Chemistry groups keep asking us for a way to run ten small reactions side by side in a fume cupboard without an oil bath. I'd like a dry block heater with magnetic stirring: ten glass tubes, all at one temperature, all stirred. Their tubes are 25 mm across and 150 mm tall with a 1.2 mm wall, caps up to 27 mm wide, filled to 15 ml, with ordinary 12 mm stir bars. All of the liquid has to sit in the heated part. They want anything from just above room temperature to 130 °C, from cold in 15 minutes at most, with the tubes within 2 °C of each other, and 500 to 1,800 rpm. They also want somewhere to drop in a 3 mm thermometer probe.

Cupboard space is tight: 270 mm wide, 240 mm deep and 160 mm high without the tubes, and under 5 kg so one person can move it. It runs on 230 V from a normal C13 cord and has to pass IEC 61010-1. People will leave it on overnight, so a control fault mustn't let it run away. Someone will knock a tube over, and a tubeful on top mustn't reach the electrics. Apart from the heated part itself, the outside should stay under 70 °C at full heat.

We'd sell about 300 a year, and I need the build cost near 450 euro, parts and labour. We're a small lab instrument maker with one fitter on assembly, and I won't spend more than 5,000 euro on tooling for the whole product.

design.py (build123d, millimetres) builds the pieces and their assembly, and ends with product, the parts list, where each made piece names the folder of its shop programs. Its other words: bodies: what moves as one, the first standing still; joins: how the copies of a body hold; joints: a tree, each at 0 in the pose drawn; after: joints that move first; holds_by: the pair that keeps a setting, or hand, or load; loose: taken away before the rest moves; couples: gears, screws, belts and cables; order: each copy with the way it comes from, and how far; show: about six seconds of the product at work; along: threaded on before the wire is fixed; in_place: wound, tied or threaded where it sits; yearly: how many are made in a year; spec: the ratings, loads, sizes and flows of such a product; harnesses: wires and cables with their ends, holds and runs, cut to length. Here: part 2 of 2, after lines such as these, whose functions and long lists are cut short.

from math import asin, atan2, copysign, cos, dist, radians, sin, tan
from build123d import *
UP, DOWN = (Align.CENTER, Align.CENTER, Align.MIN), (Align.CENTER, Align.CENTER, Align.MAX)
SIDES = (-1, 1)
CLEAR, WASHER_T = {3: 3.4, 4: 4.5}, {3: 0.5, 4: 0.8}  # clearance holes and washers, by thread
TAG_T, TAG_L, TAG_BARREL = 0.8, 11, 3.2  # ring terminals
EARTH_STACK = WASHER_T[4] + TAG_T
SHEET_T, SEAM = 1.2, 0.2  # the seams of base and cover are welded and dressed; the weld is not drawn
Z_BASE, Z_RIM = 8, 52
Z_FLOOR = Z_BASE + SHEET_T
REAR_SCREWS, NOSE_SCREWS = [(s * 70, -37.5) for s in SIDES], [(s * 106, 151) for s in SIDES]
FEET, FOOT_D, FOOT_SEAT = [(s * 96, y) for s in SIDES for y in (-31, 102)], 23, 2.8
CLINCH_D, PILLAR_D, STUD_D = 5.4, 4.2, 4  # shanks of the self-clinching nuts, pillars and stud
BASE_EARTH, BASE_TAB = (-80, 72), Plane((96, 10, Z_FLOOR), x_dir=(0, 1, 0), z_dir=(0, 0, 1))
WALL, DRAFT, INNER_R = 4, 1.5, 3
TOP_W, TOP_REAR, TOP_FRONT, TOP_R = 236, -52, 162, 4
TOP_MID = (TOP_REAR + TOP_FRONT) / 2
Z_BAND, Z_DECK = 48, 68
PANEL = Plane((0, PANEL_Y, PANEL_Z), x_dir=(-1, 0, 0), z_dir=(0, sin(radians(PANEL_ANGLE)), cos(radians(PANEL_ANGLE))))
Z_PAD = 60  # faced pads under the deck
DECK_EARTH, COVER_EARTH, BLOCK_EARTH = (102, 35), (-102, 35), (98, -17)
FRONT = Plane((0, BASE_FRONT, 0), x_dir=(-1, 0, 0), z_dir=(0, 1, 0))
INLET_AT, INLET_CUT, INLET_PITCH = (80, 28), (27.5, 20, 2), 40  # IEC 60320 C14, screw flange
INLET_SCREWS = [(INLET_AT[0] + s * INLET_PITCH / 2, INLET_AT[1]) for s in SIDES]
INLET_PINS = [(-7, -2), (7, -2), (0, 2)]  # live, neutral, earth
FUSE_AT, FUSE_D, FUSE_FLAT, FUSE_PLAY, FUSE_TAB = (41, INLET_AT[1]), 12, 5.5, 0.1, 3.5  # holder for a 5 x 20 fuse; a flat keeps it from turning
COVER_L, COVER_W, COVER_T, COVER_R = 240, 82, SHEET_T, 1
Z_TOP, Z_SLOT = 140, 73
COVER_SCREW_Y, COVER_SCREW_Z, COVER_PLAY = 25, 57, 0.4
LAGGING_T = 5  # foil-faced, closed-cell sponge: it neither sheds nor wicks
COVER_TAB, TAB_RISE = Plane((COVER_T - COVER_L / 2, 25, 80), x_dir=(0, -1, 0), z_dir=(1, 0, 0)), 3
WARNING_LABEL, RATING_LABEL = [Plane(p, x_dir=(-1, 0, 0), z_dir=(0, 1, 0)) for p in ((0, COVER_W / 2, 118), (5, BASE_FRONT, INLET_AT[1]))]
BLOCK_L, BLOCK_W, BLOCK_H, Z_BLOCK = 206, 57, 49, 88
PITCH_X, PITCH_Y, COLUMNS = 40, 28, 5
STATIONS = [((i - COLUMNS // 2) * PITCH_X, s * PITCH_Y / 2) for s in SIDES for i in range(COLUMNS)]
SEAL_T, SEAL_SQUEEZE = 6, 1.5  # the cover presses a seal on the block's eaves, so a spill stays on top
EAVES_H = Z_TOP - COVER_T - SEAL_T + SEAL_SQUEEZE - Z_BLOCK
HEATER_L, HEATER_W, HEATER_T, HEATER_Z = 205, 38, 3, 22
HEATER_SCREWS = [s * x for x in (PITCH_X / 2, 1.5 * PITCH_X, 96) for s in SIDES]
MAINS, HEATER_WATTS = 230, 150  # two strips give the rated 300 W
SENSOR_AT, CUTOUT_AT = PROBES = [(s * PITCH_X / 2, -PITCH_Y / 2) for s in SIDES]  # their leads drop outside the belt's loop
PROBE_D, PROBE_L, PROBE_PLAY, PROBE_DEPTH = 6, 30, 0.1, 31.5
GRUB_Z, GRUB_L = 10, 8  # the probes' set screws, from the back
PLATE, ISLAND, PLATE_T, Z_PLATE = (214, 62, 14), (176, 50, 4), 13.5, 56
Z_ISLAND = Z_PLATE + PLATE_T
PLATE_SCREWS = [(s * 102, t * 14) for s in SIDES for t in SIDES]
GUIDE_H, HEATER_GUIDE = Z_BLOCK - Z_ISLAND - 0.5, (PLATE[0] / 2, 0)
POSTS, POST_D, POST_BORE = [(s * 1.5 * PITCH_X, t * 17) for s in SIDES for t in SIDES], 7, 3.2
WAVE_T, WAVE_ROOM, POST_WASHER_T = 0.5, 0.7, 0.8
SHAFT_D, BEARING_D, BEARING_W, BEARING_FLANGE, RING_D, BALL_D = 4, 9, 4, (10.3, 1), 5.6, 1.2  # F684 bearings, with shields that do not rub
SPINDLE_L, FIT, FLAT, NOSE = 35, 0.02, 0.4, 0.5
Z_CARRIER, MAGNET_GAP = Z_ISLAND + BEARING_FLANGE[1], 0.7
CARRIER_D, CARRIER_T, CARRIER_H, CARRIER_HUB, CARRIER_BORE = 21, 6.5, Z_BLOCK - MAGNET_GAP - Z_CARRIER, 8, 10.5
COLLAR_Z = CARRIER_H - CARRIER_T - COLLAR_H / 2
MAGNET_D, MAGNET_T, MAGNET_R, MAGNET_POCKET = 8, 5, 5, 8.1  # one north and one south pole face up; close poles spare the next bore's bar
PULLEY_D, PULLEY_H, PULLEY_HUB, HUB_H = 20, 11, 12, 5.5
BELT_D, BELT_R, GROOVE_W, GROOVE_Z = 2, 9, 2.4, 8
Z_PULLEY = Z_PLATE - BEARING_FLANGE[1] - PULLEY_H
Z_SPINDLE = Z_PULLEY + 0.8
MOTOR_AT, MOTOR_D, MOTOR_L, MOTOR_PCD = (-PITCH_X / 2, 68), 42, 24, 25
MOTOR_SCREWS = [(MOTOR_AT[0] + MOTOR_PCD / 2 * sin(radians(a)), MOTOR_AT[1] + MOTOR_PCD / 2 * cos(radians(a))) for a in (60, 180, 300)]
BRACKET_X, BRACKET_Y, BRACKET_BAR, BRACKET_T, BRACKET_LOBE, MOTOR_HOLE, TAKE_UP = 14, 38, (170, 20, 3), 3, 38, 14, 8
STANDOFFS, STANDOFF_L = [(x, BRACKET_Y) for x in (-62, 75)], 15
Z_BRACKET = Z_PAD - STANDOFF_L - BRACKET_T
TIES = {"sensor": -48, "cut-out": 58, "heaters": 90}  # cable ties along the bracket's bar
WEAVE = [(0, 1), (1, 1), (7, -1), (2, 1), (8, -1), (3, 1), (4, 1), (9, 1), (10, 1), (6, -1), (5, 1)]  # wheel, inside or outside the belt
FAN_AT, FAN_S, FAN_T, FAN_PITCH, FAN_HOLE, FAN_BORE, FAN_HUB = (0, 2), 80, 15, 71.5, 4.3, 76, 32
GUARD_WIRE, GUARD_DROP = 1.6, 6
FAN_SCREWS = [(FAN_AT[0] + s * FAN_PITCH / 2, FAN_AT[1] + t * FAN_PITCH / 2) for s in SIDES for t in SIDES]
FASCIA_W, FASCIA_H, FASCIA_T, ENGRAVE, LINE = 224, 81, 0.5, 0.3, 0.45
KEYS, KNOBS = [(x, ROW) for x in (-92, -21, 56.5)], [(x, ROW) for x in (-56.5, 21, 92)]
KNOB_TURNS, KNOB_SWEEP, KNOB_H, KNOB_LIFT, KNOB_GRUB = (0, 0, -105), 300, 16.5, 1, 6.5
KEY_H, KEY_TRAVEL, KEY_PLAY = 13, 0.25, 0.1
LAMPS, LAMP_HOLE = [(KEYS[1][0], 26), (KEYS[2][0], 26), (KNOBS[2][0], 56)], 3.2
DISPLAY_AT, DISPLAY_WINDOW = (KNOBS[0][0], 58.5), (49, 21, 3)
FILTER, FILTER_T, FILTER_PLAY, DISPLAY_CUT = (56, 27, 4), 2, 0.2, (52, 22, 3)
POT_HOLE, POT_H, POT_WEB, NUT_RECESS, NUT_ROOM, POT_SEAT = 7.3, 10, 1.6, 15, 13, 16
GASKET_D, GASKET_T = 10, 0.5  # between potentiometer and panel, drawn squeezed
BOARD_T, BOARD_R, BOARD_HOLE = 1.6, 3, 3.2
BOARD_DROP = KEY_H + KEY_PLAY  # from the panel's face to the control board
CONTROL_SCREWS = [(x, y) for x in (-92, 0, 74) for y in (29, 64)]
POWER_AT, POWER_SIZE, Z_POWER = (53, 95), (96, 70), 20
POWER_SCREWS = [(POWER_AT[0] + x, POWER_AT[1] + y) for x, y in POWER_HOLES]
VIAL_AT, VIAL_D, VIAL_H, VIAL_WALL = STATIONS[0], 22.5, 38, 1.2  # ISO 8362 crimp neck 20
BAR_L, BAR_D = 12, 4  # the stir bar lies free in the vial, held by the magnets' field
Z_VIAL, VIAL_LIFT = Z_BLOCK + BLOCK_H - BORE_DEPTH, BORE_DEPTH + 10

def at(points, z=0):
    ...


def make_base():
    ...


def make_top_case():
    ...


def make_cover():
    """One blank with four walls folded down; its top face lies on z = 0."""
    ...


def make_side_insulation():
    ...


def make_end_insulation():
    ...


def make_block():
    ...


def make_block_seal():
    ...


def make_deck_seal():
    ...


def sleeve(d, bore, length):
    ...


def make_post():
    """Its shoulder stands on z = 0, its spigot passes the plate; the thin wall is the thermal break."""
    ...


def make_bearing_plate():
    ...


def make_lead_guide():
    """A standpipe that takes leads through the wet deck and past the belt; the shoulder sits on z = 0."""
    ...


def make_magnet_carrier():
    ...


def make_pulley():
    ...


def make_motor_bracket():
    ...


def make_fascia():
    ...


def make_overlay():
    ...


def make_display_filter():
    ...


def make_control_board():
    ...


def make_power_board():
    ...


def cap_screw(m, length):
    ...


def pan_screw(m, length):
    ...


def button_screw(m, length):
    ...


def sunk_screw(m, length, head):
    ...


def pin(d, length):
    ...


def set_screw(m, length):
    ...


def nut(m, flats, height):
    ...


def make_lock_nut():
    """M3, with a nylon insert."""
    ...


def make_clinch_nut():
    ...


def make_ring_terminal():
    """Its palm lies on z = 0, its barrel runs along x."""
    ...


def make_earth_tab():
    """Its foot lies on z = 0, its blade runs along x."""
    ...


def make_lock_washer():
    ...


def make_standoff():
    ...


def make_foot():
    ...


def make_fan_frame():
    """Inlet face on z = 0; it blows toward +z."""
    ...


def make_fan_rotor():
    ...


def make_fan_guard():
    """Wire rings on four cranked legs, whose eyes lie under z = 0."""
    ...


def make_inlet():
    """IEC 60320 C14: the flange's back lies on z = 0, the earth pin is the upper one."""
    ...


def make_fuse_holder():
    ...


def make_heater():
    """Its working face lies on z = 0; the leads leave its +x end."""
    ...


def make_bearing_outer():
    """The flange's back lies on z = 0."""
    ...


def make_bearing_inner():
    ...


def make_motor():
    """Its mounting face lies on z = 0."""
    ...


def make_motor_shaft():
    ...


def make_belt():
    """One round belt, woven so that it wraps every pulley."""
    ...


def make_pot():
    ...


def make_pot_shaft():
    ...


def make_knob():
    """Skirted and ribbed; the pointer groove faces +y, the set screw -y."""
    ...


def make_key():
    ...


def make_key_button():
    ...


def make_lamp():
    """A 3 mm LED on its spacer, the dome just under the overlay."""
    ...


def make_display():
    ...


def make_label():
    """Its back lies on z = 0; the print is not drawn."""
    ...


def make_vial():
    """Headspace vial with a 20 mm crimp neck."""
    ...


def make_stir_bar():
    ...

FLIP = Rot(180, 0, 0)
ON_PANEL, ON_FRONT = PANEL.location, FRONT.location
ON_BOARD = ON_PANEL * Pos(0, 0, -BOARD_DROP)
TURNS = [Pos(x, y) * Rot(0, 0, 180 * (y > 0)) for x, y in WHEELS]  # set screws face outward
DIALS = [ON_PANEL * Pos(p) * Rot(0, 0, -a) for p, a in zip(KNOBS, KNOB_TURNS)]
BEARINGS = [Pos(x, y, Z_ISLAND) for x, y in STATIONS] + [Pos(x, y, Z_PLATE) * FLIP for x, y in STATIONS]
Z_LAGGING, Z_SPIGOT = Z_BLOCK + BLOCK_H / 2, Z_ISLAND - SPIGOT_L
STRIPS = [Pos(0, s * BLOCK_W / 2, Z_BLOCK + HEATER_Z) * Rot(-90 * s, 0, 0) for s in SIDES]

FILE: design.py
EARTHS = [Pos(*BASE_EARTH, Z_FLOOR) * Rot(0, 0, 125), Pos(*DECK_EARTH, Z_PAD) * Rot(0, 0, 90) * FLIP, Pos(*DECK_EARTH, Z_DECK) * Rot(0, 0, -90),
          Pos(*BLOCK_EARTH, Z_BLOCK) * Rot(0, 0, 90) * FLIP, Pos(*COVER_EARTH, Z_DECK) * Rot(0, 0, -105)]  # bare faces; each lead leaves along x

if __name__ == "__main__":
    spindle, carrier, pulley, post, guide = pin(SHAFT_D - FIT, SPINDLE_L), make_magnet_carrier(), make_pulley(), make_post(), make_lead_guide()
    outer, inner, magnet = make_bearing_outer(), make_bearing_inner(), Cylinder(MAGNET_D / 2, MAGNET_T, align=DOWN)
    grub = Pos(0, (FIT - SHAFT_D) / 2 - 4) * Rot(90, 0, 0) * set_screw(3, 4)  # its tip on the shaft
    foot, knob, pot, shaft, key, button, lamp = make_foot(), make_knob(), make_pot(), make_pot_shaft(), make_key(), make_key_button(), make_lamp()
    pan3, pan4, button3, button4, lock_nut = pan_screw(3, 8), pan_screw(4, 10), button_screw(3, 8), button_screw(4, 8), make_lock_nut()
    washer3, washer4, lock_washer = sleeve(7, 3.2, WASHER_T[3]), sleeve(9, 4.3, WASHER_T[4]), make_lock_washer()
    assembly = Compound(children=[
        Pos(0, 0, 0) * make_base(),  # Base-1
        Pos(0, 0, 0) * make_top_case(),  # Top case-1
        Pos(0, 0, Z_TOP) * make_cover(),  # Cover-1
        *[plane * make_earth_tab() for plane in (BASE_TAB, COVER_TAB)],  # Earth tab
        *[Pos(0, s * (COVER_W / 2 - COVER_T), Z_LAGGING) * Rot(90 * s, 0, 0) * make_side_insulation() for s in SIDES],  # Side insulation
        *[Pos(s * (COVER_L / 2 - COVER_T), 0, Z_LAGGING) * Rot(90, -90 * s, 0) * make_end_insulation() for s in SIDES],  # End insulation
        *[Pos(s * COVER_L / 2, t * COVER_SCREW_Y, COVER_SCREW_Z) * Rot(0, 90 * s, 0) * button4 for s in SIDES for t in SIDES],  # Cover screw
        *[Pos(p) * FLIP * button4 for p in at(REAR_SCREWS + NOSE_SCREWS, Z_RIM - SHEET_T)],  # Case screw
        *[Pos(p) * make_clinch_nut() for p in at(FEET, Z_FLOOR)],  # Foot nut
        *[Pos(p) * foot for p in at(FEET, Z_BASE)],  # Foot
        *[Pos(p) * FLIP * pan4 for p in at(FEET, Z_BASE - FOOT_SEAT)],  # Foot screw
        Pos(*FAN_AT, Z_FLOOR) * make_fan_frame(),  # Fan-1
        Pos(*FAN_AT, Z_FLOOR) * make_fan_rotor(),  # Fan rotor-1
        Pos(*FAN_AT, Z_BASE) * make_fan_guard(),  # Fan guard-1
        *[Pos(p) * washer3 for z in (Z_BASE - GUARD_WIRE - WASHER_T[3], Z_FLOOR + FAN_T) for p in at(FAN_SCREWS, z)],  # Fan washer
        *[Pos(p) * FLIP * cap_screw(3, 25) for p in at(FAN_SCREWS, Z_BASE - GUARD_WIRE - WASHER_T[3])],  # Fan screw
        *[Pos(p) * lock_nut for p in at(FAN_SCREWS, Z_FLOOR + FAN_T + WASHER_T[3])],  # Fan nut
        ON_FRONT * Pos(INLET_AT) * make_inlet(),  # Mains inlet-1
        *[ON_FRONT * Pos(p) * sunk_screw(3, 10, 5.5) for p in at(INLET_SCREWS, 2.5)],  # Inlet screw
        *[ON_FRONT * Pos(p) * FLIP * lock_nut for p in at(INLET_SCREWS, -SHEET_T)],  # Inlet nut
        ON_FRONT * Pos(FUSE_AT) * make_fuse_holder(),  # Fuse holder-1
        ON_FRONT * Pos(*FUSE_AT, -SHEET_T) * FLIP * nut(FUSE_D, 15, 3),  # Fuse holder nut-1
        Pos(*BASE_EARTH, Z_BASE) * pin(STUD_D, 12),  # Earth stud-1
        *[place * lock_washer for place in EARTHS],  # Earth washer
        *[place * Pos(0, 0, WASHER_T[4]) * make_ring_terminal() for place in EARTHS],  # Ring terminal
        *[place * Pos(0, 0, EARTH_STACK) * nut(4, 7, 3.2) for place in EARTHS[:2]],  # Earth nut
        EARTHS[2] * Pos(0, 0, EARTH_STACK) * pan_screw(4, 16),  # Deck earth screw-1
        *[place * Pos(0, 0, EARTH_STACK) * pan_screw(4, 8) for place in EARTHS[3:]],  # Earth screw
        *[Pos(p) * sleeve(PILLAR_D, 3, Z_POWER - Z_BASE) for p in at(POWER_SCREWS, Z_BASE)],  # Board pillar
        Pos(*POWER_AT, Z_POWER) * make_power_board(),  # Power board-1
        *[Pos(p) * pan3 for p in at(POWER_SCREWS, Z_POWER + BOARD_T)],  # Power board screw
        Pos(0, 0, Z_PLATE) * make_bearing_plate(),  # Bearing plate-1
        Pos(0, 0, (Z_PAD + Z_DECK - WALL - SEAL_T) / 2) * make_deck_seal(),  # Deck seal-1
        *[Pos(p) * FLIP * pan_screw(4, 12) for p in at(PLATE_SCREWS, Z_PLATE)],  # Plate screw
        *[place * outer for place in BEARINGS],  # Bearing outer ring
        *[place * inner for place in BEARINGS],  # Bearing inner ring
        *[turn * Pos(0, 0, Z_SPINDLE) * spindle for turn in TURNS[:-1]],  # Spindle
        *[turn * Pos(0, 0, Z_CARRIER) * carrier for turn in TURNS[:-1]],  # Magnet carrier
        *[turn * Pos(0, 0, Z_CARRIER + COLLAR_Z) * grub for turn in TURNS[:-1]],  # Carrier set screw
        *[turn * Pos(s * MAGNET_R, 0, Z_CARRIER + CARRIER_H) * magnet for s in SIDES for turn in TURNS[:-1]],  # Magnet
        *[turn * Pos(0, 0, Z_PULLEY) * pulley for turn in TURNS],  # Pulley
        *[turn * Pos(0, FLAT * (turn is TURNS[-1]), Z_PULLEY + HUB_H / 2) * grub for turn in TURNS],  # Pulley set screw
        Pos(0, 0, Z_PULLEY + GROOVE_Z) * make_belt(),  # Belt-1
        *[Pos(p) * guide for p in at(PROBES, Z_ISLAND) + at([HEATER_GUIDE], Z_DECK)],  # Lead guide
        *[Pos(p) * FLIP * make_standoff() for p in at(STANDOFFS, Z_PAD)],  # Standoff
        Pos(0, 0, Z_BRACKET) * make_motor_bracket(),  # Motor bracket-1
        *[Pos(p) * FLIP * washer4 for p in at(STANDOFFS, Z_BRACKET)],  # Bracket washer
        *[Pos(p) * FLIP * pan4 for p in at(STANDOFFS, Z_BRACKET - WASHER_T[4])],  # Bracket screw
        Pos(*MOTOR_AT, Z_BRACKET) * make_motor(),  # Motor-1
        TURNS[-1] * Pos(0, 0, Z_BRACKET) * make_motor_shaft(),  # Motor shaft-1
        *[Pos(p) * pan3 for p in at(MOTOR_SCREWS, Z_BRACKET + BRACKET_T)],  # Motor screw
        Pos(0, 0, Z_BLOCK) * make_block(),  # Block-1
        Pos(0, 0, Z_BLOCK + EAVES_H - SEAL_SQUEEZE * 3 / 4) * make_block_seal(),  # Block seal-1
        *[Pos(p) * post for p in at(POSTS, Z_ISLAND)],  # Post
        *[Pos(p) * sleeve(10, 5.3, WAVE_T) for p in at(POSTS, Z_SPIGOT)],  # Wave washer
        *[Pos(p) * FLIP * sleeve(9, 3.2, POST_WASHER_T) for p in at(POSTS, Z_SPIGOT)],  # Post washer
        *[Pos(p) * FLIP * cap_screw(3, 35) for p in at(POSTS, Z_SPIGOT - POST_WASHER_T)],  # Post screw
        *[place * make_heater() for place in STRIPS],  # Strip heater
        *[place * Pos(x, 0, HEATER_T) * button3 for place in STRIPS for x in HEATER_SCREWS],  # Heater screw
        Pos(*SENSOR_AT, Z_BLOCK) * Pos(0, PROBE_PLAY / 2) * pin(PROBE_D, PROBE_L),  # Temperature sensor-1
        Pos(*CUTOUT_AT, Z_BLOCK) * Pos(0, PROBE_PLAY / 2) * pin(PROBE_D, PROBE_L),  # Thermal cut-out-1
        *[Pos(x, y + (PROBE_PLAY - PROBE_D) / 2 - GRUB_L, Z_BLOCK + GRUB_Z) * Rot(90, 0, 0) * set_screw(4, GRUB_L) for x, y in PROBES],  # Probe set screw
        ON_BOARD * Pos(0, 0, -BOARD_T) * make_control_board(),  # Control board-1
        *[ON_BOARD * Pos(p) * FLIP * pan3 for p in at(CONTROL_SCREWS, -BOARD_T)],  # Control board screw
        ON_BOARD * Pos(DISPLAY_AT) * make_display(),  # Display-1
        *[ON_BOARD * Pos(p) * lamp for p in LAMPS[:2]],  # Red lamp
        ON_BOARD * Pos(LAMPS[2]) * lamp,  # Green lamp-1
        *[ON_BOARD * Pos(p) * key for p in KEYS],  # Key switch
        *[ON_BOARD * Pos(p) * button for p in KEYS],  # Key button
        *[ON_BOARD * Pos(p) * pot for p in KNOBS],  # Potentiometer
        *[dial * Pos(0, 0, -BOARD_DROP) * shaft for dial in DIALS],  # Potentiometer shaft
        *[ON_BOARD * Pos(p) * sleeve(GASKET_D, POT_HOLE, GASKET_T) for p in at(KNOBS, POT_H)],  # Potentiometer gasket
        *[ON_BOARD * Pos(p) * nut(7, 10, 2) for p in at(KNOBS, POT_H + GASKET_T + POT_WEB)],  # Potentiometer nut
        ON_PANEL * Pos(*DISPLAY_AT, -FILTER_T) * make_display_filter(),  # Display filter-1
        ON_PANEL * make_fascia(),  # Fascia-1
        ON_PANEL * Pos(0, 0, FASCIA_T) * make_overlay(),  # Overlay-1
        WARNING_LABEL * make_label(),  # Warning label-1
        RATING_LABEL * make_label(),  # Rating label-1
        *[dial * Pos(0, 0, KNOB_LIFT) * knob for dial in DIALS],  # Knob
        *[dial * Pos(0, -6.5, KNOB_LIFT + KNOB_GRUB) * Rot(90, 0, 0) * set_screw(3, 5) for dial in DIALS],  # Knob set screw
        Pos(*VIAL_AT, Z_VIAL) * make_vial(),  # Vial-1
        Pos(*VIAL_AT, Z_VIAL + VIAL_WALL + BAR_D / 2) * make_stir_bar(),  # Stir bar-1
    ])


def copies(name, count, first=1):
    return [f"{name}-{i}" for i in range(first, first + count)]


def made(name, material, finish, **more):
    return {name: {"folder": name.lower().replace(" ", "_"), "material": material, "finish": finish, **more}}


def unit(name, material, finish, grams, *threads, **more):
    listed = {"threads": [dict(zip(("male", "d", "pitch", "from", "to"), t)) for t in threads]} if threads else {}
    return {"bought": name, "material": material, "finish": finish, "grams": grams, **listed, **more}


def on(plane, x, y, z=0):
    return [round(v, 3) for v in plane.from_local_coords((x, y, z))]


def put(names, way=(0, 0, 1), travel=60):
    return {"put": [names] if isinstance(names, str) else names, "from": list(way), "travel": travel}


def end(copy, by, where, out, **more):
    return {"on": copy, "by": by, "at": list(where), "out": list(out), **more}


def socket(board, ref, **more):
    return {"board": f"{board} board-1", "ref": ref, **more}


def inlet_tab(k):
    return end("Mains inlet-1", "spade 4.8", on(FRONT, INLET_AT[0] + INLET_PINS[k][0], INLET_AT[1] + INLET_PINS[k][1], -17.5), INWARD)


def fuse_tab(side):
    return end("Fuse holder-1", "spade 4.8", on(FRONT, FUSE_AT[0] + side * FUSE_TAB, FUSE_AT[1], -25), INWARD)


def ring(k, stud):
    plane = Plane(EARTHS[k - 1])
    return end(stud, "ring M4", on(plane, TAG_L, 0, WASHER_T[4] + TAG_BARREL / 2), plane.x_dir, drawn=f"Ring terminal-{k}")


def earth_tab(k, plane):
    return end(f"Earth tab-{k}", "spade 6.3", on(plane, 1, 0, TAB_RISE + 0.4), plane.x_dir)


def tie(name):
    return {"tie": "Motor bracket-1", "at": [TIES[name], BRACKET_Y, Z_BRACKET - 1.9], "along": [0, 1, 0]}


def lead(name, after, a, b, way, wires, **dress):
    """A harness of one run from a to b; way holds free lengths, points and the names of ties."""
    holds = {place: tie(place) for place in TIES if place in way}
    return {"name": name, "after": after, "ends": {"a": a, "b": b}, "holds": holds, "runs": [{"via": ["a", *way, "b"], **dress}],
            "wires": [[net, f"a.{k}", f"b.{k}", size, amps] for k, (net, size, amps) in enumerate(wires, 1)]}


COUNT = len(STATIONS)
CLINCHED = copies("Foot nut", 4) + copies("Board pillar", 4) + ["Earth stud-1"]
NORMAL, OUTWARD = list(PANEL.z_dir), list(FRONT.z_dir)
BEHIND, INWARD, BELOW = list(-PANEL.z_dir), list(-FRONT.z_dir), [0, 0, -1]
DIAL_NAMES, KEY_NAMES = ("temperature", "speed", "ramp"), ("set", "heat", "stir")
BEARING, MOTOR, FAN = "flanged ball bearing SF684-ZZ, stainless, shielded, 4 x 9 x 4", "brushless DC motor 42 x 24 with driver and tacho output, 12 V 8 W, 2600 rpm", "axial fan 80 x 80 x 15, 12 V 1.5 W, 45 m3/h"
POT, KEY, FUSE = "board-mount potentiometer, 10k linear, sealed shaft, M7 bush, flatted 6 mm shaft, 300 degrees", "tact switch 6 x 6, 13 mm high, 3.2 N, 0.25 travel", "panel fuse holder with fuse 5 x 20, F3A 250 V"
STANDARD = {"Cover screw": "ISO7380 M4x8", "Case screw": "ISO7380 M4x8", "Foot screw": "ISO7045 M4x10", "Foot nut": "CLINCH M4",
            "Fan washer": "ISO7089 M3", "Fan screw": "ISO4762 M3x25", "Fan nut": "ISO10511 M3", "Inlet nut": "ISO10511 M3",
            "Board pillar": "STANDOFF M3x12", "Power board screw": "ISO7045 M3x8", "Plate screw": "ISO7045 M4x12",
            "Pulley set screw": "ISO4026 M3x4", "Carrier set screw": "ISO4026 M3x4",
            "Bracket washer": "ISO7089 M4", "Bracket screw": "ISO7045 M4x10", "Motor screw": "ISO7045 M3x8",
            "Wave washer": "DIN137 M5", "Probe set screw": "ISO4026 M4x8", "Heater screw": "ISO7380 M3x8",
            "Earth stud": "STUD M4x12", "Earth screw": "ISO7045 M4x8", "Deck earth screw": "ISO7045 M4x16", "Earth nut": "ISO4032 M4",
            "Control board screw": "ISO7045 M3x8"}
BROWN, BLUE, EARTH, HOT = "0.75 mm2 brown", "0.75 mm2 blue", [("PE", "0.75 mm2 green-yellow", 0)], "AWG22 PTFE white"
HOT_EARTH = [("PE", "AWG18 PTFE green-yellow", 0)]
AMPS = round(HEATER_WATTS / MAINS, 2)
VIAL_PULL = [(0, 0.4), (5, 0.2), (15, 0.1), (VIAL_LIFT, 0.1)]  # lift in mm, force in N

product = {
    "name": "Ten-position stirring dry block heater",
    "yearly": 300,
    "pieces": {
        **made("Base", "steel DC01", "white paint"), **made("Top case", "aluminium A356", "white paint"),
        **made("Cover", "steel DC01", "#b2b1b6 paint"),
        **made("Side insulation", "silicone", "aluminium"), **made("End insulation", "silicone", "aluminium"),
        **made("Block seal", "silicone", "dark grey rubber"), **made("Deck seal", "foam", "dark grey rubber"),
        **made("Block", "aluminium 6061-T6", "#626268 paint"), **made("Post", "stainless steel 303", "stainless steel"),
        **made("Bearing plate", "aluminium 6061-T6", "black anodised aluminium"), **made("Lead guide", "PTFE", "black plastic"),
        **made("Magnet carrier", "aluminium 6061-T6", "black anodised aluminium"),
        **made("Pulley", "aluminium 6061-T6", "aluminium"), **made("Motor bracket", "aluminium 5052-H32", "aluminium"),
        **made("Fascia", "polyester film", "#6f6449 plastic", flexible=True), **made("Overlay", "polyester film", "clear", flexible=True),
        **made("Display filter", "acrylic", "#40182f plastic"),
        **made("Control board", "FR4", "green"), **made("Power board", "FR4", "green"),
        **{name: {"bought": size, "finish": "zinc steel"} for name, size in STANDARD.items()},
        "Post screw": {"bought": "ISO4762 M3x35", "finish": "stainless steel"},
        "Post washer": unit("large washer ISO 7093 M3, 9 x 0.8", "stainless steel", "stainless steel", 0.35),
        "Spindle": unit(f"ground dowel pin, {SHAFT_D} h8 x {SPINDLE_L}, stainless, to ISO 2338", "stainless steel 303", "stainless steel", 3.4),
        "Earth washer": unit("toothed lock washer DIN 6798 A, M4", "spring steel", "zinc steel", 0.2),
        "Ring terminal": unit("bare crimp ring terminal 1 mm2, M4", "copper", "tin", 0.6),
        "Earth tab": unit("spot-weld earth tab 6.3 x 0.8, cranked", "steel DC01", "nickel", 0.7),
        "Foot": unit("rubber foot 23 x 8 with steel washer, screw hole M4", "rubber", "black rubber", 3),
        "Fan": unit(FAN, "PBT-GF30", "black plastic", 35), "Fan rotor": unit(FAN, "PBT-GF30", "black plastic", 22),
        "Fan guard": unit("wire finger guard for an 80 mm fan", "steel", "chrome", 17),
        "Mains inlet": unit("mains inlet IEC 60320 C14, 10 A 250 V, oval screw flange, 4.8 mm tabs", "PA6", "black plastic", 12),
        "Inlet screw": unit("countersunk cross-recess screw ISO 7046 M3 x 10", "stainless steel", "stainless steel", 0.6, (True, 3, 0.5, [0, 0, -1.3], [0, 0, -10])),
        "Fuse holder": unit(FUSE, "bakelite", "black plastic", 7, (True, FUSE_D, 1, [0, 0, 0], [0, 0, -10])),
        "Fuse holder nut": unit(FUSE, "PA6", "black plastic", 0.4, (False, FUSE_D, 1, [0, 0, 0], [0, 0, 3])),
        "Bearing outer ring": unit(BEARING, "stainless steel 440C", "stainless steel", 0.8), "Bearing inner ring": unit(BEARING, "stainless steel 440C", "stainless steel", 0.3),
        "Magnet": unit(f"samarium-cobalt disc magnet {MAGNET_D} x {MAGNET_T}, 300 C", "magnet SmCo", "nickel", 2.1),
        "Belt": unit("round drive belt 2 mm, endless, 640 long", "rubber PU", "green rubber", 2.2),
        "Standoff": unit("brass hexagon pillar M4 x 15 with an 8 mm stud", "brass", "brass", 5.4,
                         (True, 4, 0.7, [0, 0, 0], [0, 0, -8]), (False, 4, 0.7, [0, 0, STANDOFF_L], [0, 0, STANDOFF_L - 8])),
        "Motor": unit(MOTOR, "steel", "zinc steel", 118, *[(False, 3, 0.5, [x - MOTOR_AT[0], y - MOTOR_AT[1], 0], [x - MOTOR_AT[0], y - MOTOR_AT[1], -6]) for x, y in MOTOR_SCREWS]),
        "Motor shaft": unit(MOTOR, "stainless steel 420", "steel", 3),
        "Strip heater": unit(f"mica strip heater {HEATER_L} x {HEATER_W}, stainless sheath, {MAINS} V {HEATER_WATTS} W, with PTFE leads", "stainless steel 304", "stainless steel", 95),
        "Temperature sensor": unit("Pt100 temperature sensor, class A, sheath 6 x 30, 250 C", "stainless steel 304", "stainless steel", 4),
        "Thermal cut-out": unit("thermal cut-out, one-shot thermal fuse, opens at 172 C, holds 157 C, 3 A 250 V, potted in a sheath 6 x 30, with PTFE leads",
                                "stainless steel 304", "stainless steel", 4),
        "Display": unit("seven-segment LED display, 4 digits 14.2 mm, red, 0.1 W", "epoxy", "black plastic", 8),
        "Red lamp": unit("LED 3 mm red on a spacer, 2 V 5 mA", "epoxy", "red plastic", 0.2),
        "Green lamp": unit("LED 3 mm green on a spacer, 2 V 5 mA", "epoxy", "green plastic", 0.2),
        "Key switch": unit(KEY, "PA6", "black plastic", 0.25), "Key button": unit(KEY, "POM", "white plastic", 0.13),
        "Potentiometer": unit(POT, "zinc steel", "zinc steel", 3.4, (True, 7, 0.75, [0, 0, POT_H], [0, 0, POT_H + 5])),
        "Potentiometer shaft": unit(POT, "aluminium", "aluminium", 1.1),
        "Potentiometer gasket": unit("flat silicone gasket 10 x 7.3 x 0.6", "silicone", "dark grey rubber", 0.02),
        "Warning label": unit("printed polyester label 60 x 24: hot surface, not for explosive vapour", "polyester film", "#e8b800 plastic", 0.4),
        "Rating label": unit("printed polyester label 60 x 24: 230 V 50 Hz 320 W, fuse F3A 250 V", "polyester film", "white plastic", 0.4),
        "Potentiometer nut": unit(POT, "brass", "nickel", 0.7, (False, 7, 0.75, [0, 0, 0], [0, 0, 2])),
        "Knob": unit("control knob with set screw, 15 x 16.5, skirt 20.5, 6 mm shaft, black", "bakelite", "black plastic", 5, (False, 3, 0.5, [0, -3, KNOB_GRUB], [0, -7.5, KNOB_GRUB])),
        "Knob set screw": {"bought": "ISO4026 M3x5", "finish": "brass"},
        "Vial": unit("headspace vial 6 ml, 22.5 x 38, crimp neck 20", "borosilicate glass 3.3", "clear", 9, prop=True),
        "Stir bar": unit("magnetic stir bar 12 x 4, PTFE coated", "PTFE", "white plastic", 0.6, prop=True),
    },
    "bodies": {
        "frame": [],
        "motor": ["Motor shaft-1", f"Pulley-{COUNT + 1}", f"Pulley set screw-{COUNT + 1}"],
        **{f"stirrer {i}": [f"{name}-{i}" for name in ("Spindle", "Magnet carrier", "Carrier set screw", "Pulley", "Pulley set screw")]
           + [f"{name}-{k}" for name in ("Bearing inner ring", "Magnet") for k in (i, i + COUNT)] for i in range(1, COUNT + 1)},
        "fan": ["Fan rotor-1"],
        **{name: [f"Potentiometer shaft-{i}", f"Knob-{i}", f"Knob set screw-{i}"] for i, name in enumerate(DIAL_NAMES, 1)},
        **{f"{name} switch": [f"Key button-{i}"] for i, name in enumerate(KEY_NAMES, 1)},
        "vial": ["Vial-1"], "stir bar": ["Stir bar-1"],
    },
    "joins": [  # set screws, post screws and all threads in the deck take a locking and sealing compound, which is not listed
        # nor is the soft silicone sealant round the posts' feet and in the standpipes
        *[[f"Bearing outer ring-{k + 1}", "Bearing plate-1", "glue"] for k in range(2 * COUNT)],  # medium-strength retaining compound
        *[[f"Magnet-{k + 1}", f"Magnet carrier-{k % COUNT + 1}", "glue"] for k in range(2 * COUNT)],  # high-temperature epoxy
        *[[name, "Base-1", "press"] for name in CLINCHED],
        *[[f"Lead guide-{k}", seat, "press"] for k, seat in enumerate(("Bearing plate-1", "Bearing plate-1", "Top case-1"), 1)],
        ["Earth tab-1", "Base-1", "weld"], ["Earth tab-2", "Cover-1", "weld"],
        *[[name, "Cover-1", "glue"] for name in copies("Side insulation", 2) + copies("End insulation", 2)],  # self-adhesive, on the cool side
        *[[name, "Top case-1", "glue"] for name in ("Fascia-1", "Display filter-1")], ["Overlay-1", "Fascia-1", "glue"],
        ["Warning label-1", "Cover-1", "glue"], ["Rating label-1", "Base-1", "glue"],
        *[[name, "Control board-1", "solder"] for name in ["Display-1", "Green lamp-1"] + copies("Red lamp", 2) + copies("Key switch", 3) + copies("Potentiometer", 3)],
    ],
    "joints": [
        {"name": "motor", "type": "hinge", "on": "frame", "moves": "motor", "at": [*MOTOR_AT, Z_BRACKET], "axis": [0, 0, 1]},
        *[{"name": f"stirrer {i}", "type": "hinge", "on": "frame", "moves": f"stirrer {i}", "at": [x, y, Z_DECK], "axis": [0, 0, 1]} for i, (x, y) in enumerate(STATIONS, 1)],
        {"name": "fan", "type": "hinge", "on": "frame", "moves": "fan", "at": [*FAN_AT, Z_FLOOR], "axis": [0, 0, 1]},
        *[{"name": name, "type": "hinge", "on": "frame", "moves": name, "at": on(PANEL, *p), "axis": BEHIND, "range": [-KNOB_SWEEP / 2 - a, KNOB_SWEEP / 2 - a],
           "holds_by": [f"Potentiometer shaft-{i}", f"Potentiometer-{i}"]} for i, (name, p, a) in enumerate(zip(DIAL_NAMES, KNOBS, KNOB_TURNS), 1)],
        *[{"name": f"{name} switch", "type": "slide", "on": "frame", "moves": f"{name} switch", "at": on(PANEL, *p), "axis": BEHIND, "range": [0, KEY_TRAVEL]} for name, p in zip(KEY_NAMES, KEYS)],
        {"name": "vial", "type": "slide", "on": "frame", "moves": "vial", "at": [*VIAL_AT, Z_VIAL], "axis": [0, 0, 1], "range": [0, VIAL_LIFT], "loose": True},
        {"name": "stir bar", "type": "hinge", "on": "vial", "moves": "stir bar", "at": [*VIAL_AT, Z_VIAL + VIAL_WALL], "axis": [0, 0, 1]},
    ],
    # the belt is woven, not crossed: a pulley outside its loop turns the other way
    "couples": [{"follows": f"stirrer {i + 1}", "drive": "motor", "between": [f"Pulley-{i + 1}", f"Pulley-{COUNT + 1}"], "belt": "Belt-1", "crossed": side < 0}
                for i, side in sorted(WEAVE)[:COUNT]],
    "order": [
        put("Base-1"), put("Earth tab-1"), put(CLINCHED[:4]), put(CLINCHED[4:], BELOW), put(copies("Foot", 4), BELOW), put(copies("Foot screw", 4), BELOW),
        put(["Fan-1", "Fan rotor-1"]), put("Fan guard-1", BELOW), put(copies("Fan washer", 4), BELOW), put(copies("Fan screw", 4), BELOW),
        put(copies("Fan washer", 4, 5)), put(copies("Fan nut", 4)),
        put("Mains inlet-1", OUTWARD), put(copies("Inlet screw", 2), OUTWARD), put(copies("Inlet nut", 2), INWARD, 20),
        put("Fuse holder-1", OUTWARD), put("Fuse holder nut-1", INWARD, 35), put("Rating label-1", OUTWARD),
        put("Power board-1"), put(copies("Power board screw", 4)), put("Earth washer-1"), put("Ring terminal-1"), put("Earth nut-1"),
        {"group": "top", "steps": [
            put("Top case-1"), put("Lead guide-3"),
            {"group": "control", "steps": [
                put("Control board-1"), put(["Display-1", "Green lamp-1"] + copies("Red lamp", 2), NORMAL),
                *[put([f"Key switch-{i}", f"Key button-{i}"], NORMAL) for i in (1, 2, 3)],
                *[put([f"Potentiometer-{i}", f"Potentiometer shaft-{i}"], NORMAL) for i in (1, 2, 3)],
                put(copies("Potentiometer gasket", 3), NORMAL)]},
            put("@control", BEHIND), put(copies("Control board screw", 6), BEHIND, 20), put(copies("Potentiometer nut", 3), NORMAL),
            put("Display filter-1", NORMAL), put("Fascia-1", NORMAL), put("Overlay-1", NORMAL), put(copies("Knob", 3), NORMAL),
            *[put(f"Knob set screw-{i}", Plane(dial).y_dir * -1, 15) for i, dial in enumerate(DIALS, 1)],
            {"group": "plate", "steps": [
                put("Bearing plate-1"), put("Deck seal-1"), put(copies("Lead guide", 2)),
                *[put([f"Bearing outer ring-{k + 1}", f"Bearing inner ring-{k + 1}"], (0, 0, 1 if k < COUNT else -1), 10) for k in range(2 * COUNT)]]},
            put("@plate", BELOW), put(copies("Plate screw", 4), BELOW),
            put(copies("Spindle", COUNT)), put(copies("Magnet carrier", COUNT)), put(copies("Magnet", 2 * COUNT)), put(copies("Pulley", COUNT), BELOW),
            *[put(copies(f"{hub} set screw", COLUMNS, first), (0, s, 0), 20) for hub in ("Carrier", "Pulley") for s, first in zip(SIDES, (1, COLUMNS + 1))],
            put(copies("Standoff", 2), BELOW), put(copies("Post", 4)),
            {"group": "block", "steps": [
                put("Block-1"), put(["Temperature sensor-1", "Thermal cut-out-1"], BELOW), put(copies("Probe set screw", 2), (0, -1, 0)),
                put("Strip heater-1", (0, -1, 0)), put(copies("Heater screw", 6), (0, -1, 0)), put("Strip heater-2", (0, 1, 0)), put(copies("Heater screw", 6, 7), (0, 1, 0)),
                put("Earth washer-4", BELOW), put("Ring terminal-4", BELOW), put("Earth screw-1", BELOW)]},
            put("@block", travel=80), put(copies("Wave washer", 4), BELOW), put(copies("Post washer", 4), BELOW), put(copies("Post screw", 4), BELOW),
            put(["Earth washer-3", "Earth washer-5"], travel=10), put("Ring terminal-3", (1, 0, 0)), put("Ring terminal-5", (-1, 0, 0)),
            put(["Deck earth screw-1", "Earth screw-2"], travel=18),
            put("Earth washer-2", BELOW), put("Ring terminal-2", BELOW), put("Earth nut-2", BELOW),
            {"group": "motor", "steps": [
                put("Motor bracket-1"), put(["Motor-1", "Motor shaft-1"], BELOW), put(copies("Motor screw", 3)),
                put(f"Pulley-{COUNT + 1}"), put(f"Pulley set screw-{COUNT + 1}", (0, 1, 0), 20)]},
            put("@motor", BELOW), put(copies("Bracket washer", 2), BELOW), put(copies("Bracket screw", 2), BELOW),
            {"put": ["Belt-1"], "in_place": "threaded"}]},
        put("@top"), put(copies("Case screw", 4), BELOW), put("Block seal-1"),
        {"group": "cover", "steps": [
            put("Cover-1"), put("Earth tab-2", BELOW), put(copies("Side insulation", 2), BELOW, 100),
            *[{"put": [name], "path": [[-s * LAGGING_T, 0, 0], [0, 0, -100]]} for s, name in zip(SIDES, copies("End insulation", 2))],
            put("Warning label-1", OUTWARD)]},
        put("@cover", travel=100), put(copies("Cover screw", 2), (-1, 0, 0)), put(copies("Cover screw", 2, 3), (1, 0, 0)),
        put("Vial-1"), put("Stir bar-1"),
    ],
    "harnesses": [  # leads between the halves are plugged while the top lies upside down at the base's +x side
        lead("Live", "Earth nut-1", inlet_tab(0), fuse_tab(1), [60, [-59, 84, 24]], [("L", BROWN, 1.5)]),
        lead("Earth", "Earth nut-1", inlet_tab(2), ring(1, "Earth stud-1"), [45], EARTH),
        {"name": "Mains", "after": "Earth nut-1", "ends": {"fuse": fuse_tab(-1), "inlet": inlet_tab(1), "board": socket("Power", "J1")},
         "holds": {"y": {"at": [-12, 104, 44], "along": [1, 0, 0]}},
         "runs": [["fuse", 40, "y"], ["inlet", 110, [-86, 94, 36], [-62, 98, 44], "y"], ["y", 50, "board"]],
         "wires": [["L", "fuse.1", "board.1", BROWN, 1.5], ["N", "inlet.1", "board.2", BLUE, 1.5]]},
        lead("Fan", "Earth nut-1", end("Fan-1", "lead", (FAN_AT[0] + FAN_S / 2, 28, Z_FLOOR + FAN_T - 3), (1, 0, 0), row=[0, 1, 0], pitch=1.5),
             socket("Power", "J6"), [80, [72, 48, 30]], [("+12V", "AWG26 red", 0.13), ("GND", "AWG26 black", 0.13)]),
        lead("Link", "Earth nut-1", socket("Power", "J5"), socket("Control", "J1"), [190, [88, 92, 50], [96, 122, 52], [60, 136, 53], [16, 126, 56], [8, 98, 58]],
             [("+12V", "AWG24 red", 0.8), ("GND", "AWG24 black", 0.8), ("HEAT", "AWG24 yellow", 0.02)], cover="sleeve"),
        lead("Bond", "Earth nut-2", ring(2, "Deck earth screw-1"), earth_tab(1, BASE_TAB), [160, [106, 80, 48], [106, 98, 32], [106, 78, 15]], EARTH),
        lead("Block earth", "Deck earth screw-1", ring(4, "Earth screw-1"), ring(3, "Deck earth screw-1"), [36], HOT_EARTH),
        # one U along the end wall, away from the carriers; it opens far enough to be plugged with the cover held clear above the block
        lead("Cover earth", "Earth screw-2", ring(5, "Earth screw-2"), earth_tab(2, COVER_TAB), [90, [-110, -22, 75]], HOT_EARTH),

        {"name": "Heaters", "after": "Belt-1",
         "ends": {**{f"strip {k}": end(f"Strip heater-{k}", "lead", on(Plane(place), HEATER_L / 2, 0, HEATER_T / 2), (1, 0, 0), row=[0, 0, 1], pitch=6)
                     for k, place in enumerate(STRIPS, 1)}, "board": socket("Power", "J3", fitted_in_place=True)},
         "holds": {"y": {"at": [*HEATER_GUIDE, Z_BLOCK + 4], "along": BELOW}, "tie": tie("heaters")},
         "runs": [*[[f"strip {k}", 46, [108.5, s * 18, 108], "y"] for k, s in enumerate(SIDES, 1)], ["y", 95, [*HEATER_GUIDE, 44], [100, 12, 37], "tie"],
                  {"via": ["tie", 180, [96, 70, 50], [84, 108, 58], [52, 104, 62], [40, 74, 62], "board"], "cover": "sleeve"}],
         "wires": [["N", "strip 1.1", "board.1", HOT, AMPS], ["SWITCHED", "strip 1.2", "board.2", HOT, AMPS],
                   ["SWITCHED", "strip 2.1", "board.3", HOT, AMPS], ["N", "strip 2.2", "board.4", HOT, AMPS]]},
        lead("Cut-out", "Belt-1", end("Thermal cut-out-1", "lead", (*CUTOUT_AT, Z_BLOCK), BELOW, row=[1, 0, 0], pitch=1.5), socket("Power", "J2", fitted_in_place=True),
             [120, [*CUTOUT_AT, 45], [30, -9, 36], [56, 10, 37], "cut-out", 190, [66, 62, 42], [90, 84, 62], [72, 114, 50], [50, 92, 52], [48, 84, 68]],
             [("L", HOT, 2 * AMPS), ("GUARDED", HOT, 2 * AMPS)], cover="sleeve"),
        lead("Sensor", "Belt-1", end("Temperature sensor-1", "lead", (*SENSOR_AT, Z_BLOCK), BELOW, row=[1, 0, 0], pitch=1.5), socket("Control", "J2", fitted_in_place=True),
             [110, [*SENSOR_AT, 45], [-26, -6, 36], [-45, 18, 37], "sensor", 80, [-52, 76, 46]],
             [("SENSE", "AWG26 PTFE red", 0.01), ("GND", "AWG26 PTFE white", 0.01)], cover="sleeve"),
        lead("Motor", "Belt-1", end("Motor-1", "lead", (MOTOR_AT[0] - MOTOR_D / 2, MOTOR_AT[1], Z_BRACKET - 8), (-1, 0, 0), row=[0, 1, 0], pitch=1.5), socket("Control", "J3"),
             [80, [-48, 72, 44], [-36, 88, 54]], [("+12V", "AWG26 red", 0.7), ("GND", "AWG26 black", 0.7), ("PWM", "AWG26 blue", 0.01), ("TACHO", "AWG26 yellow", 0.01)]),
    ],
    "spec": {
        "size": [COVER_L, TOP_FRONT - TOP_REAR, Z_TOP], "grams": 4270, "volts": MAINS, "watts": 2 * HEATER_WATTS + 20, "rpm": 2000, "range_c": [25, 150],
        "hot": {name: 190 for name in copies("Strip heater", 2)},  # the sheaths at 1.9 W/cm2, on a block at 150 C
        "wetted": ["Vial-1", "Stir bar-1"], "meets": ["water", "ethanol"], "mates": [["Vial-1", "crimp 20 neck"]],
        "acts": [
            {"act": "lift", "mate": "bench", "grip": "Top case-1", "at": [TOP_W / 2, TOP_MID, Z_BAND], "by": ["weight"], "curve": [[0, 42], [100, 42]], "source": "worked"},
            {"act": "plug in the mains cord", "mate": "IEC 60320 C13 connector", "grip": "Mains inlet-1", "at": on(FRONT, *INLET_AT), "hold": "Top case-1",
             "by": ["the connector's contact springs"], "curve": [[0, 0], [3, 8], [7, 25], [16, 25]], "source": "worked"},
            # a reaction tube stands out of its bore; this short vial is taken with forceps
            *[{"act": act, "joint": "vial", "from": start, "to": VIAL_LIFT - start, "grip": "Vial-1", "at": [*VIAL_AT, Z_VIAL + VIAL_H - 2], "hold": "Block-1",
               "by": [["Vial-1", "Block-1"], "the magnets' pull on the stir bar"], "curve": [[lift, way * force] for lift, force in VIAL_PULL[::way]], "source": "worked"}
              for act, start, way in (("tube into hole", VIAL_LIFT, -1), ("tube from hole", 0, 1))],
            *[{"act": f"turn the {name} knob", "joint": name, "from": -KNOB_SWEEP / 2 - a, "to": KNOB_SWEEP / 2 - a, "grip": f"Knob-{i}", "at": on(PANEL, *p, 12), "hold": "Top case-1",
               "by": [[f"Potentiometer shaft-{i}", f"Potentiometer-{i}"], "grease", "the shaft's seal"], "curve": [[-KNOB_SWEEP / 2 - a, 20], [KNOB_SWEEP / 2 - a, 20]], "source": "worked"}
              for i, (name, p, a) in enumerate(zip(DIAL_NAMES, KNOBS, KNOB_TURNS), 1)],
            # the finger works each button through the overlay and its tongue, whose flexing is not drawn
            *[{"act": f"key press, {name}", "joint": f"{name} switch", "from": 0, "to": KEY_TRAVEL, "grip": f"Key button-{i}", "at": on(PANEL, *p), "hold": "Top case-1",
               "by": ["the bought switch's snap dome, and the membrane over it"], "curve": [[0, 0.3], [0.15, 3.8], [0.22, 2.8], [KEY_TRAVEL, 4.5]], "source": "worked"}
              for i, (name, p) in enumerate(zip(KEY_NAMES, KEYS), 1)],
        ],
    },
    "show": [
        {"move": {"vial": VIAL_LIFT}, "seconds": 0.7}, {"move": {"vial": 0}, "seconds": 0.7}, {"light": True, "seconds": 0.4},
        {"move": {"temperature": 120, "speed": 80, "ramp": 160}, "seconds": 1.2},
        {"move": {"heat switch": KEY_TRAVEL, "stir switch": KEY_TRAVEL}, "seconds": 0.2}, {"move": {"heat switch": 0, "stir switch": 0}, "seconds": 0.2},
        {"move": {"motor": 1800, "stir bar": 1800, "fan": 1800}, "seconds": 2.5, "steady": True},
    ],
}
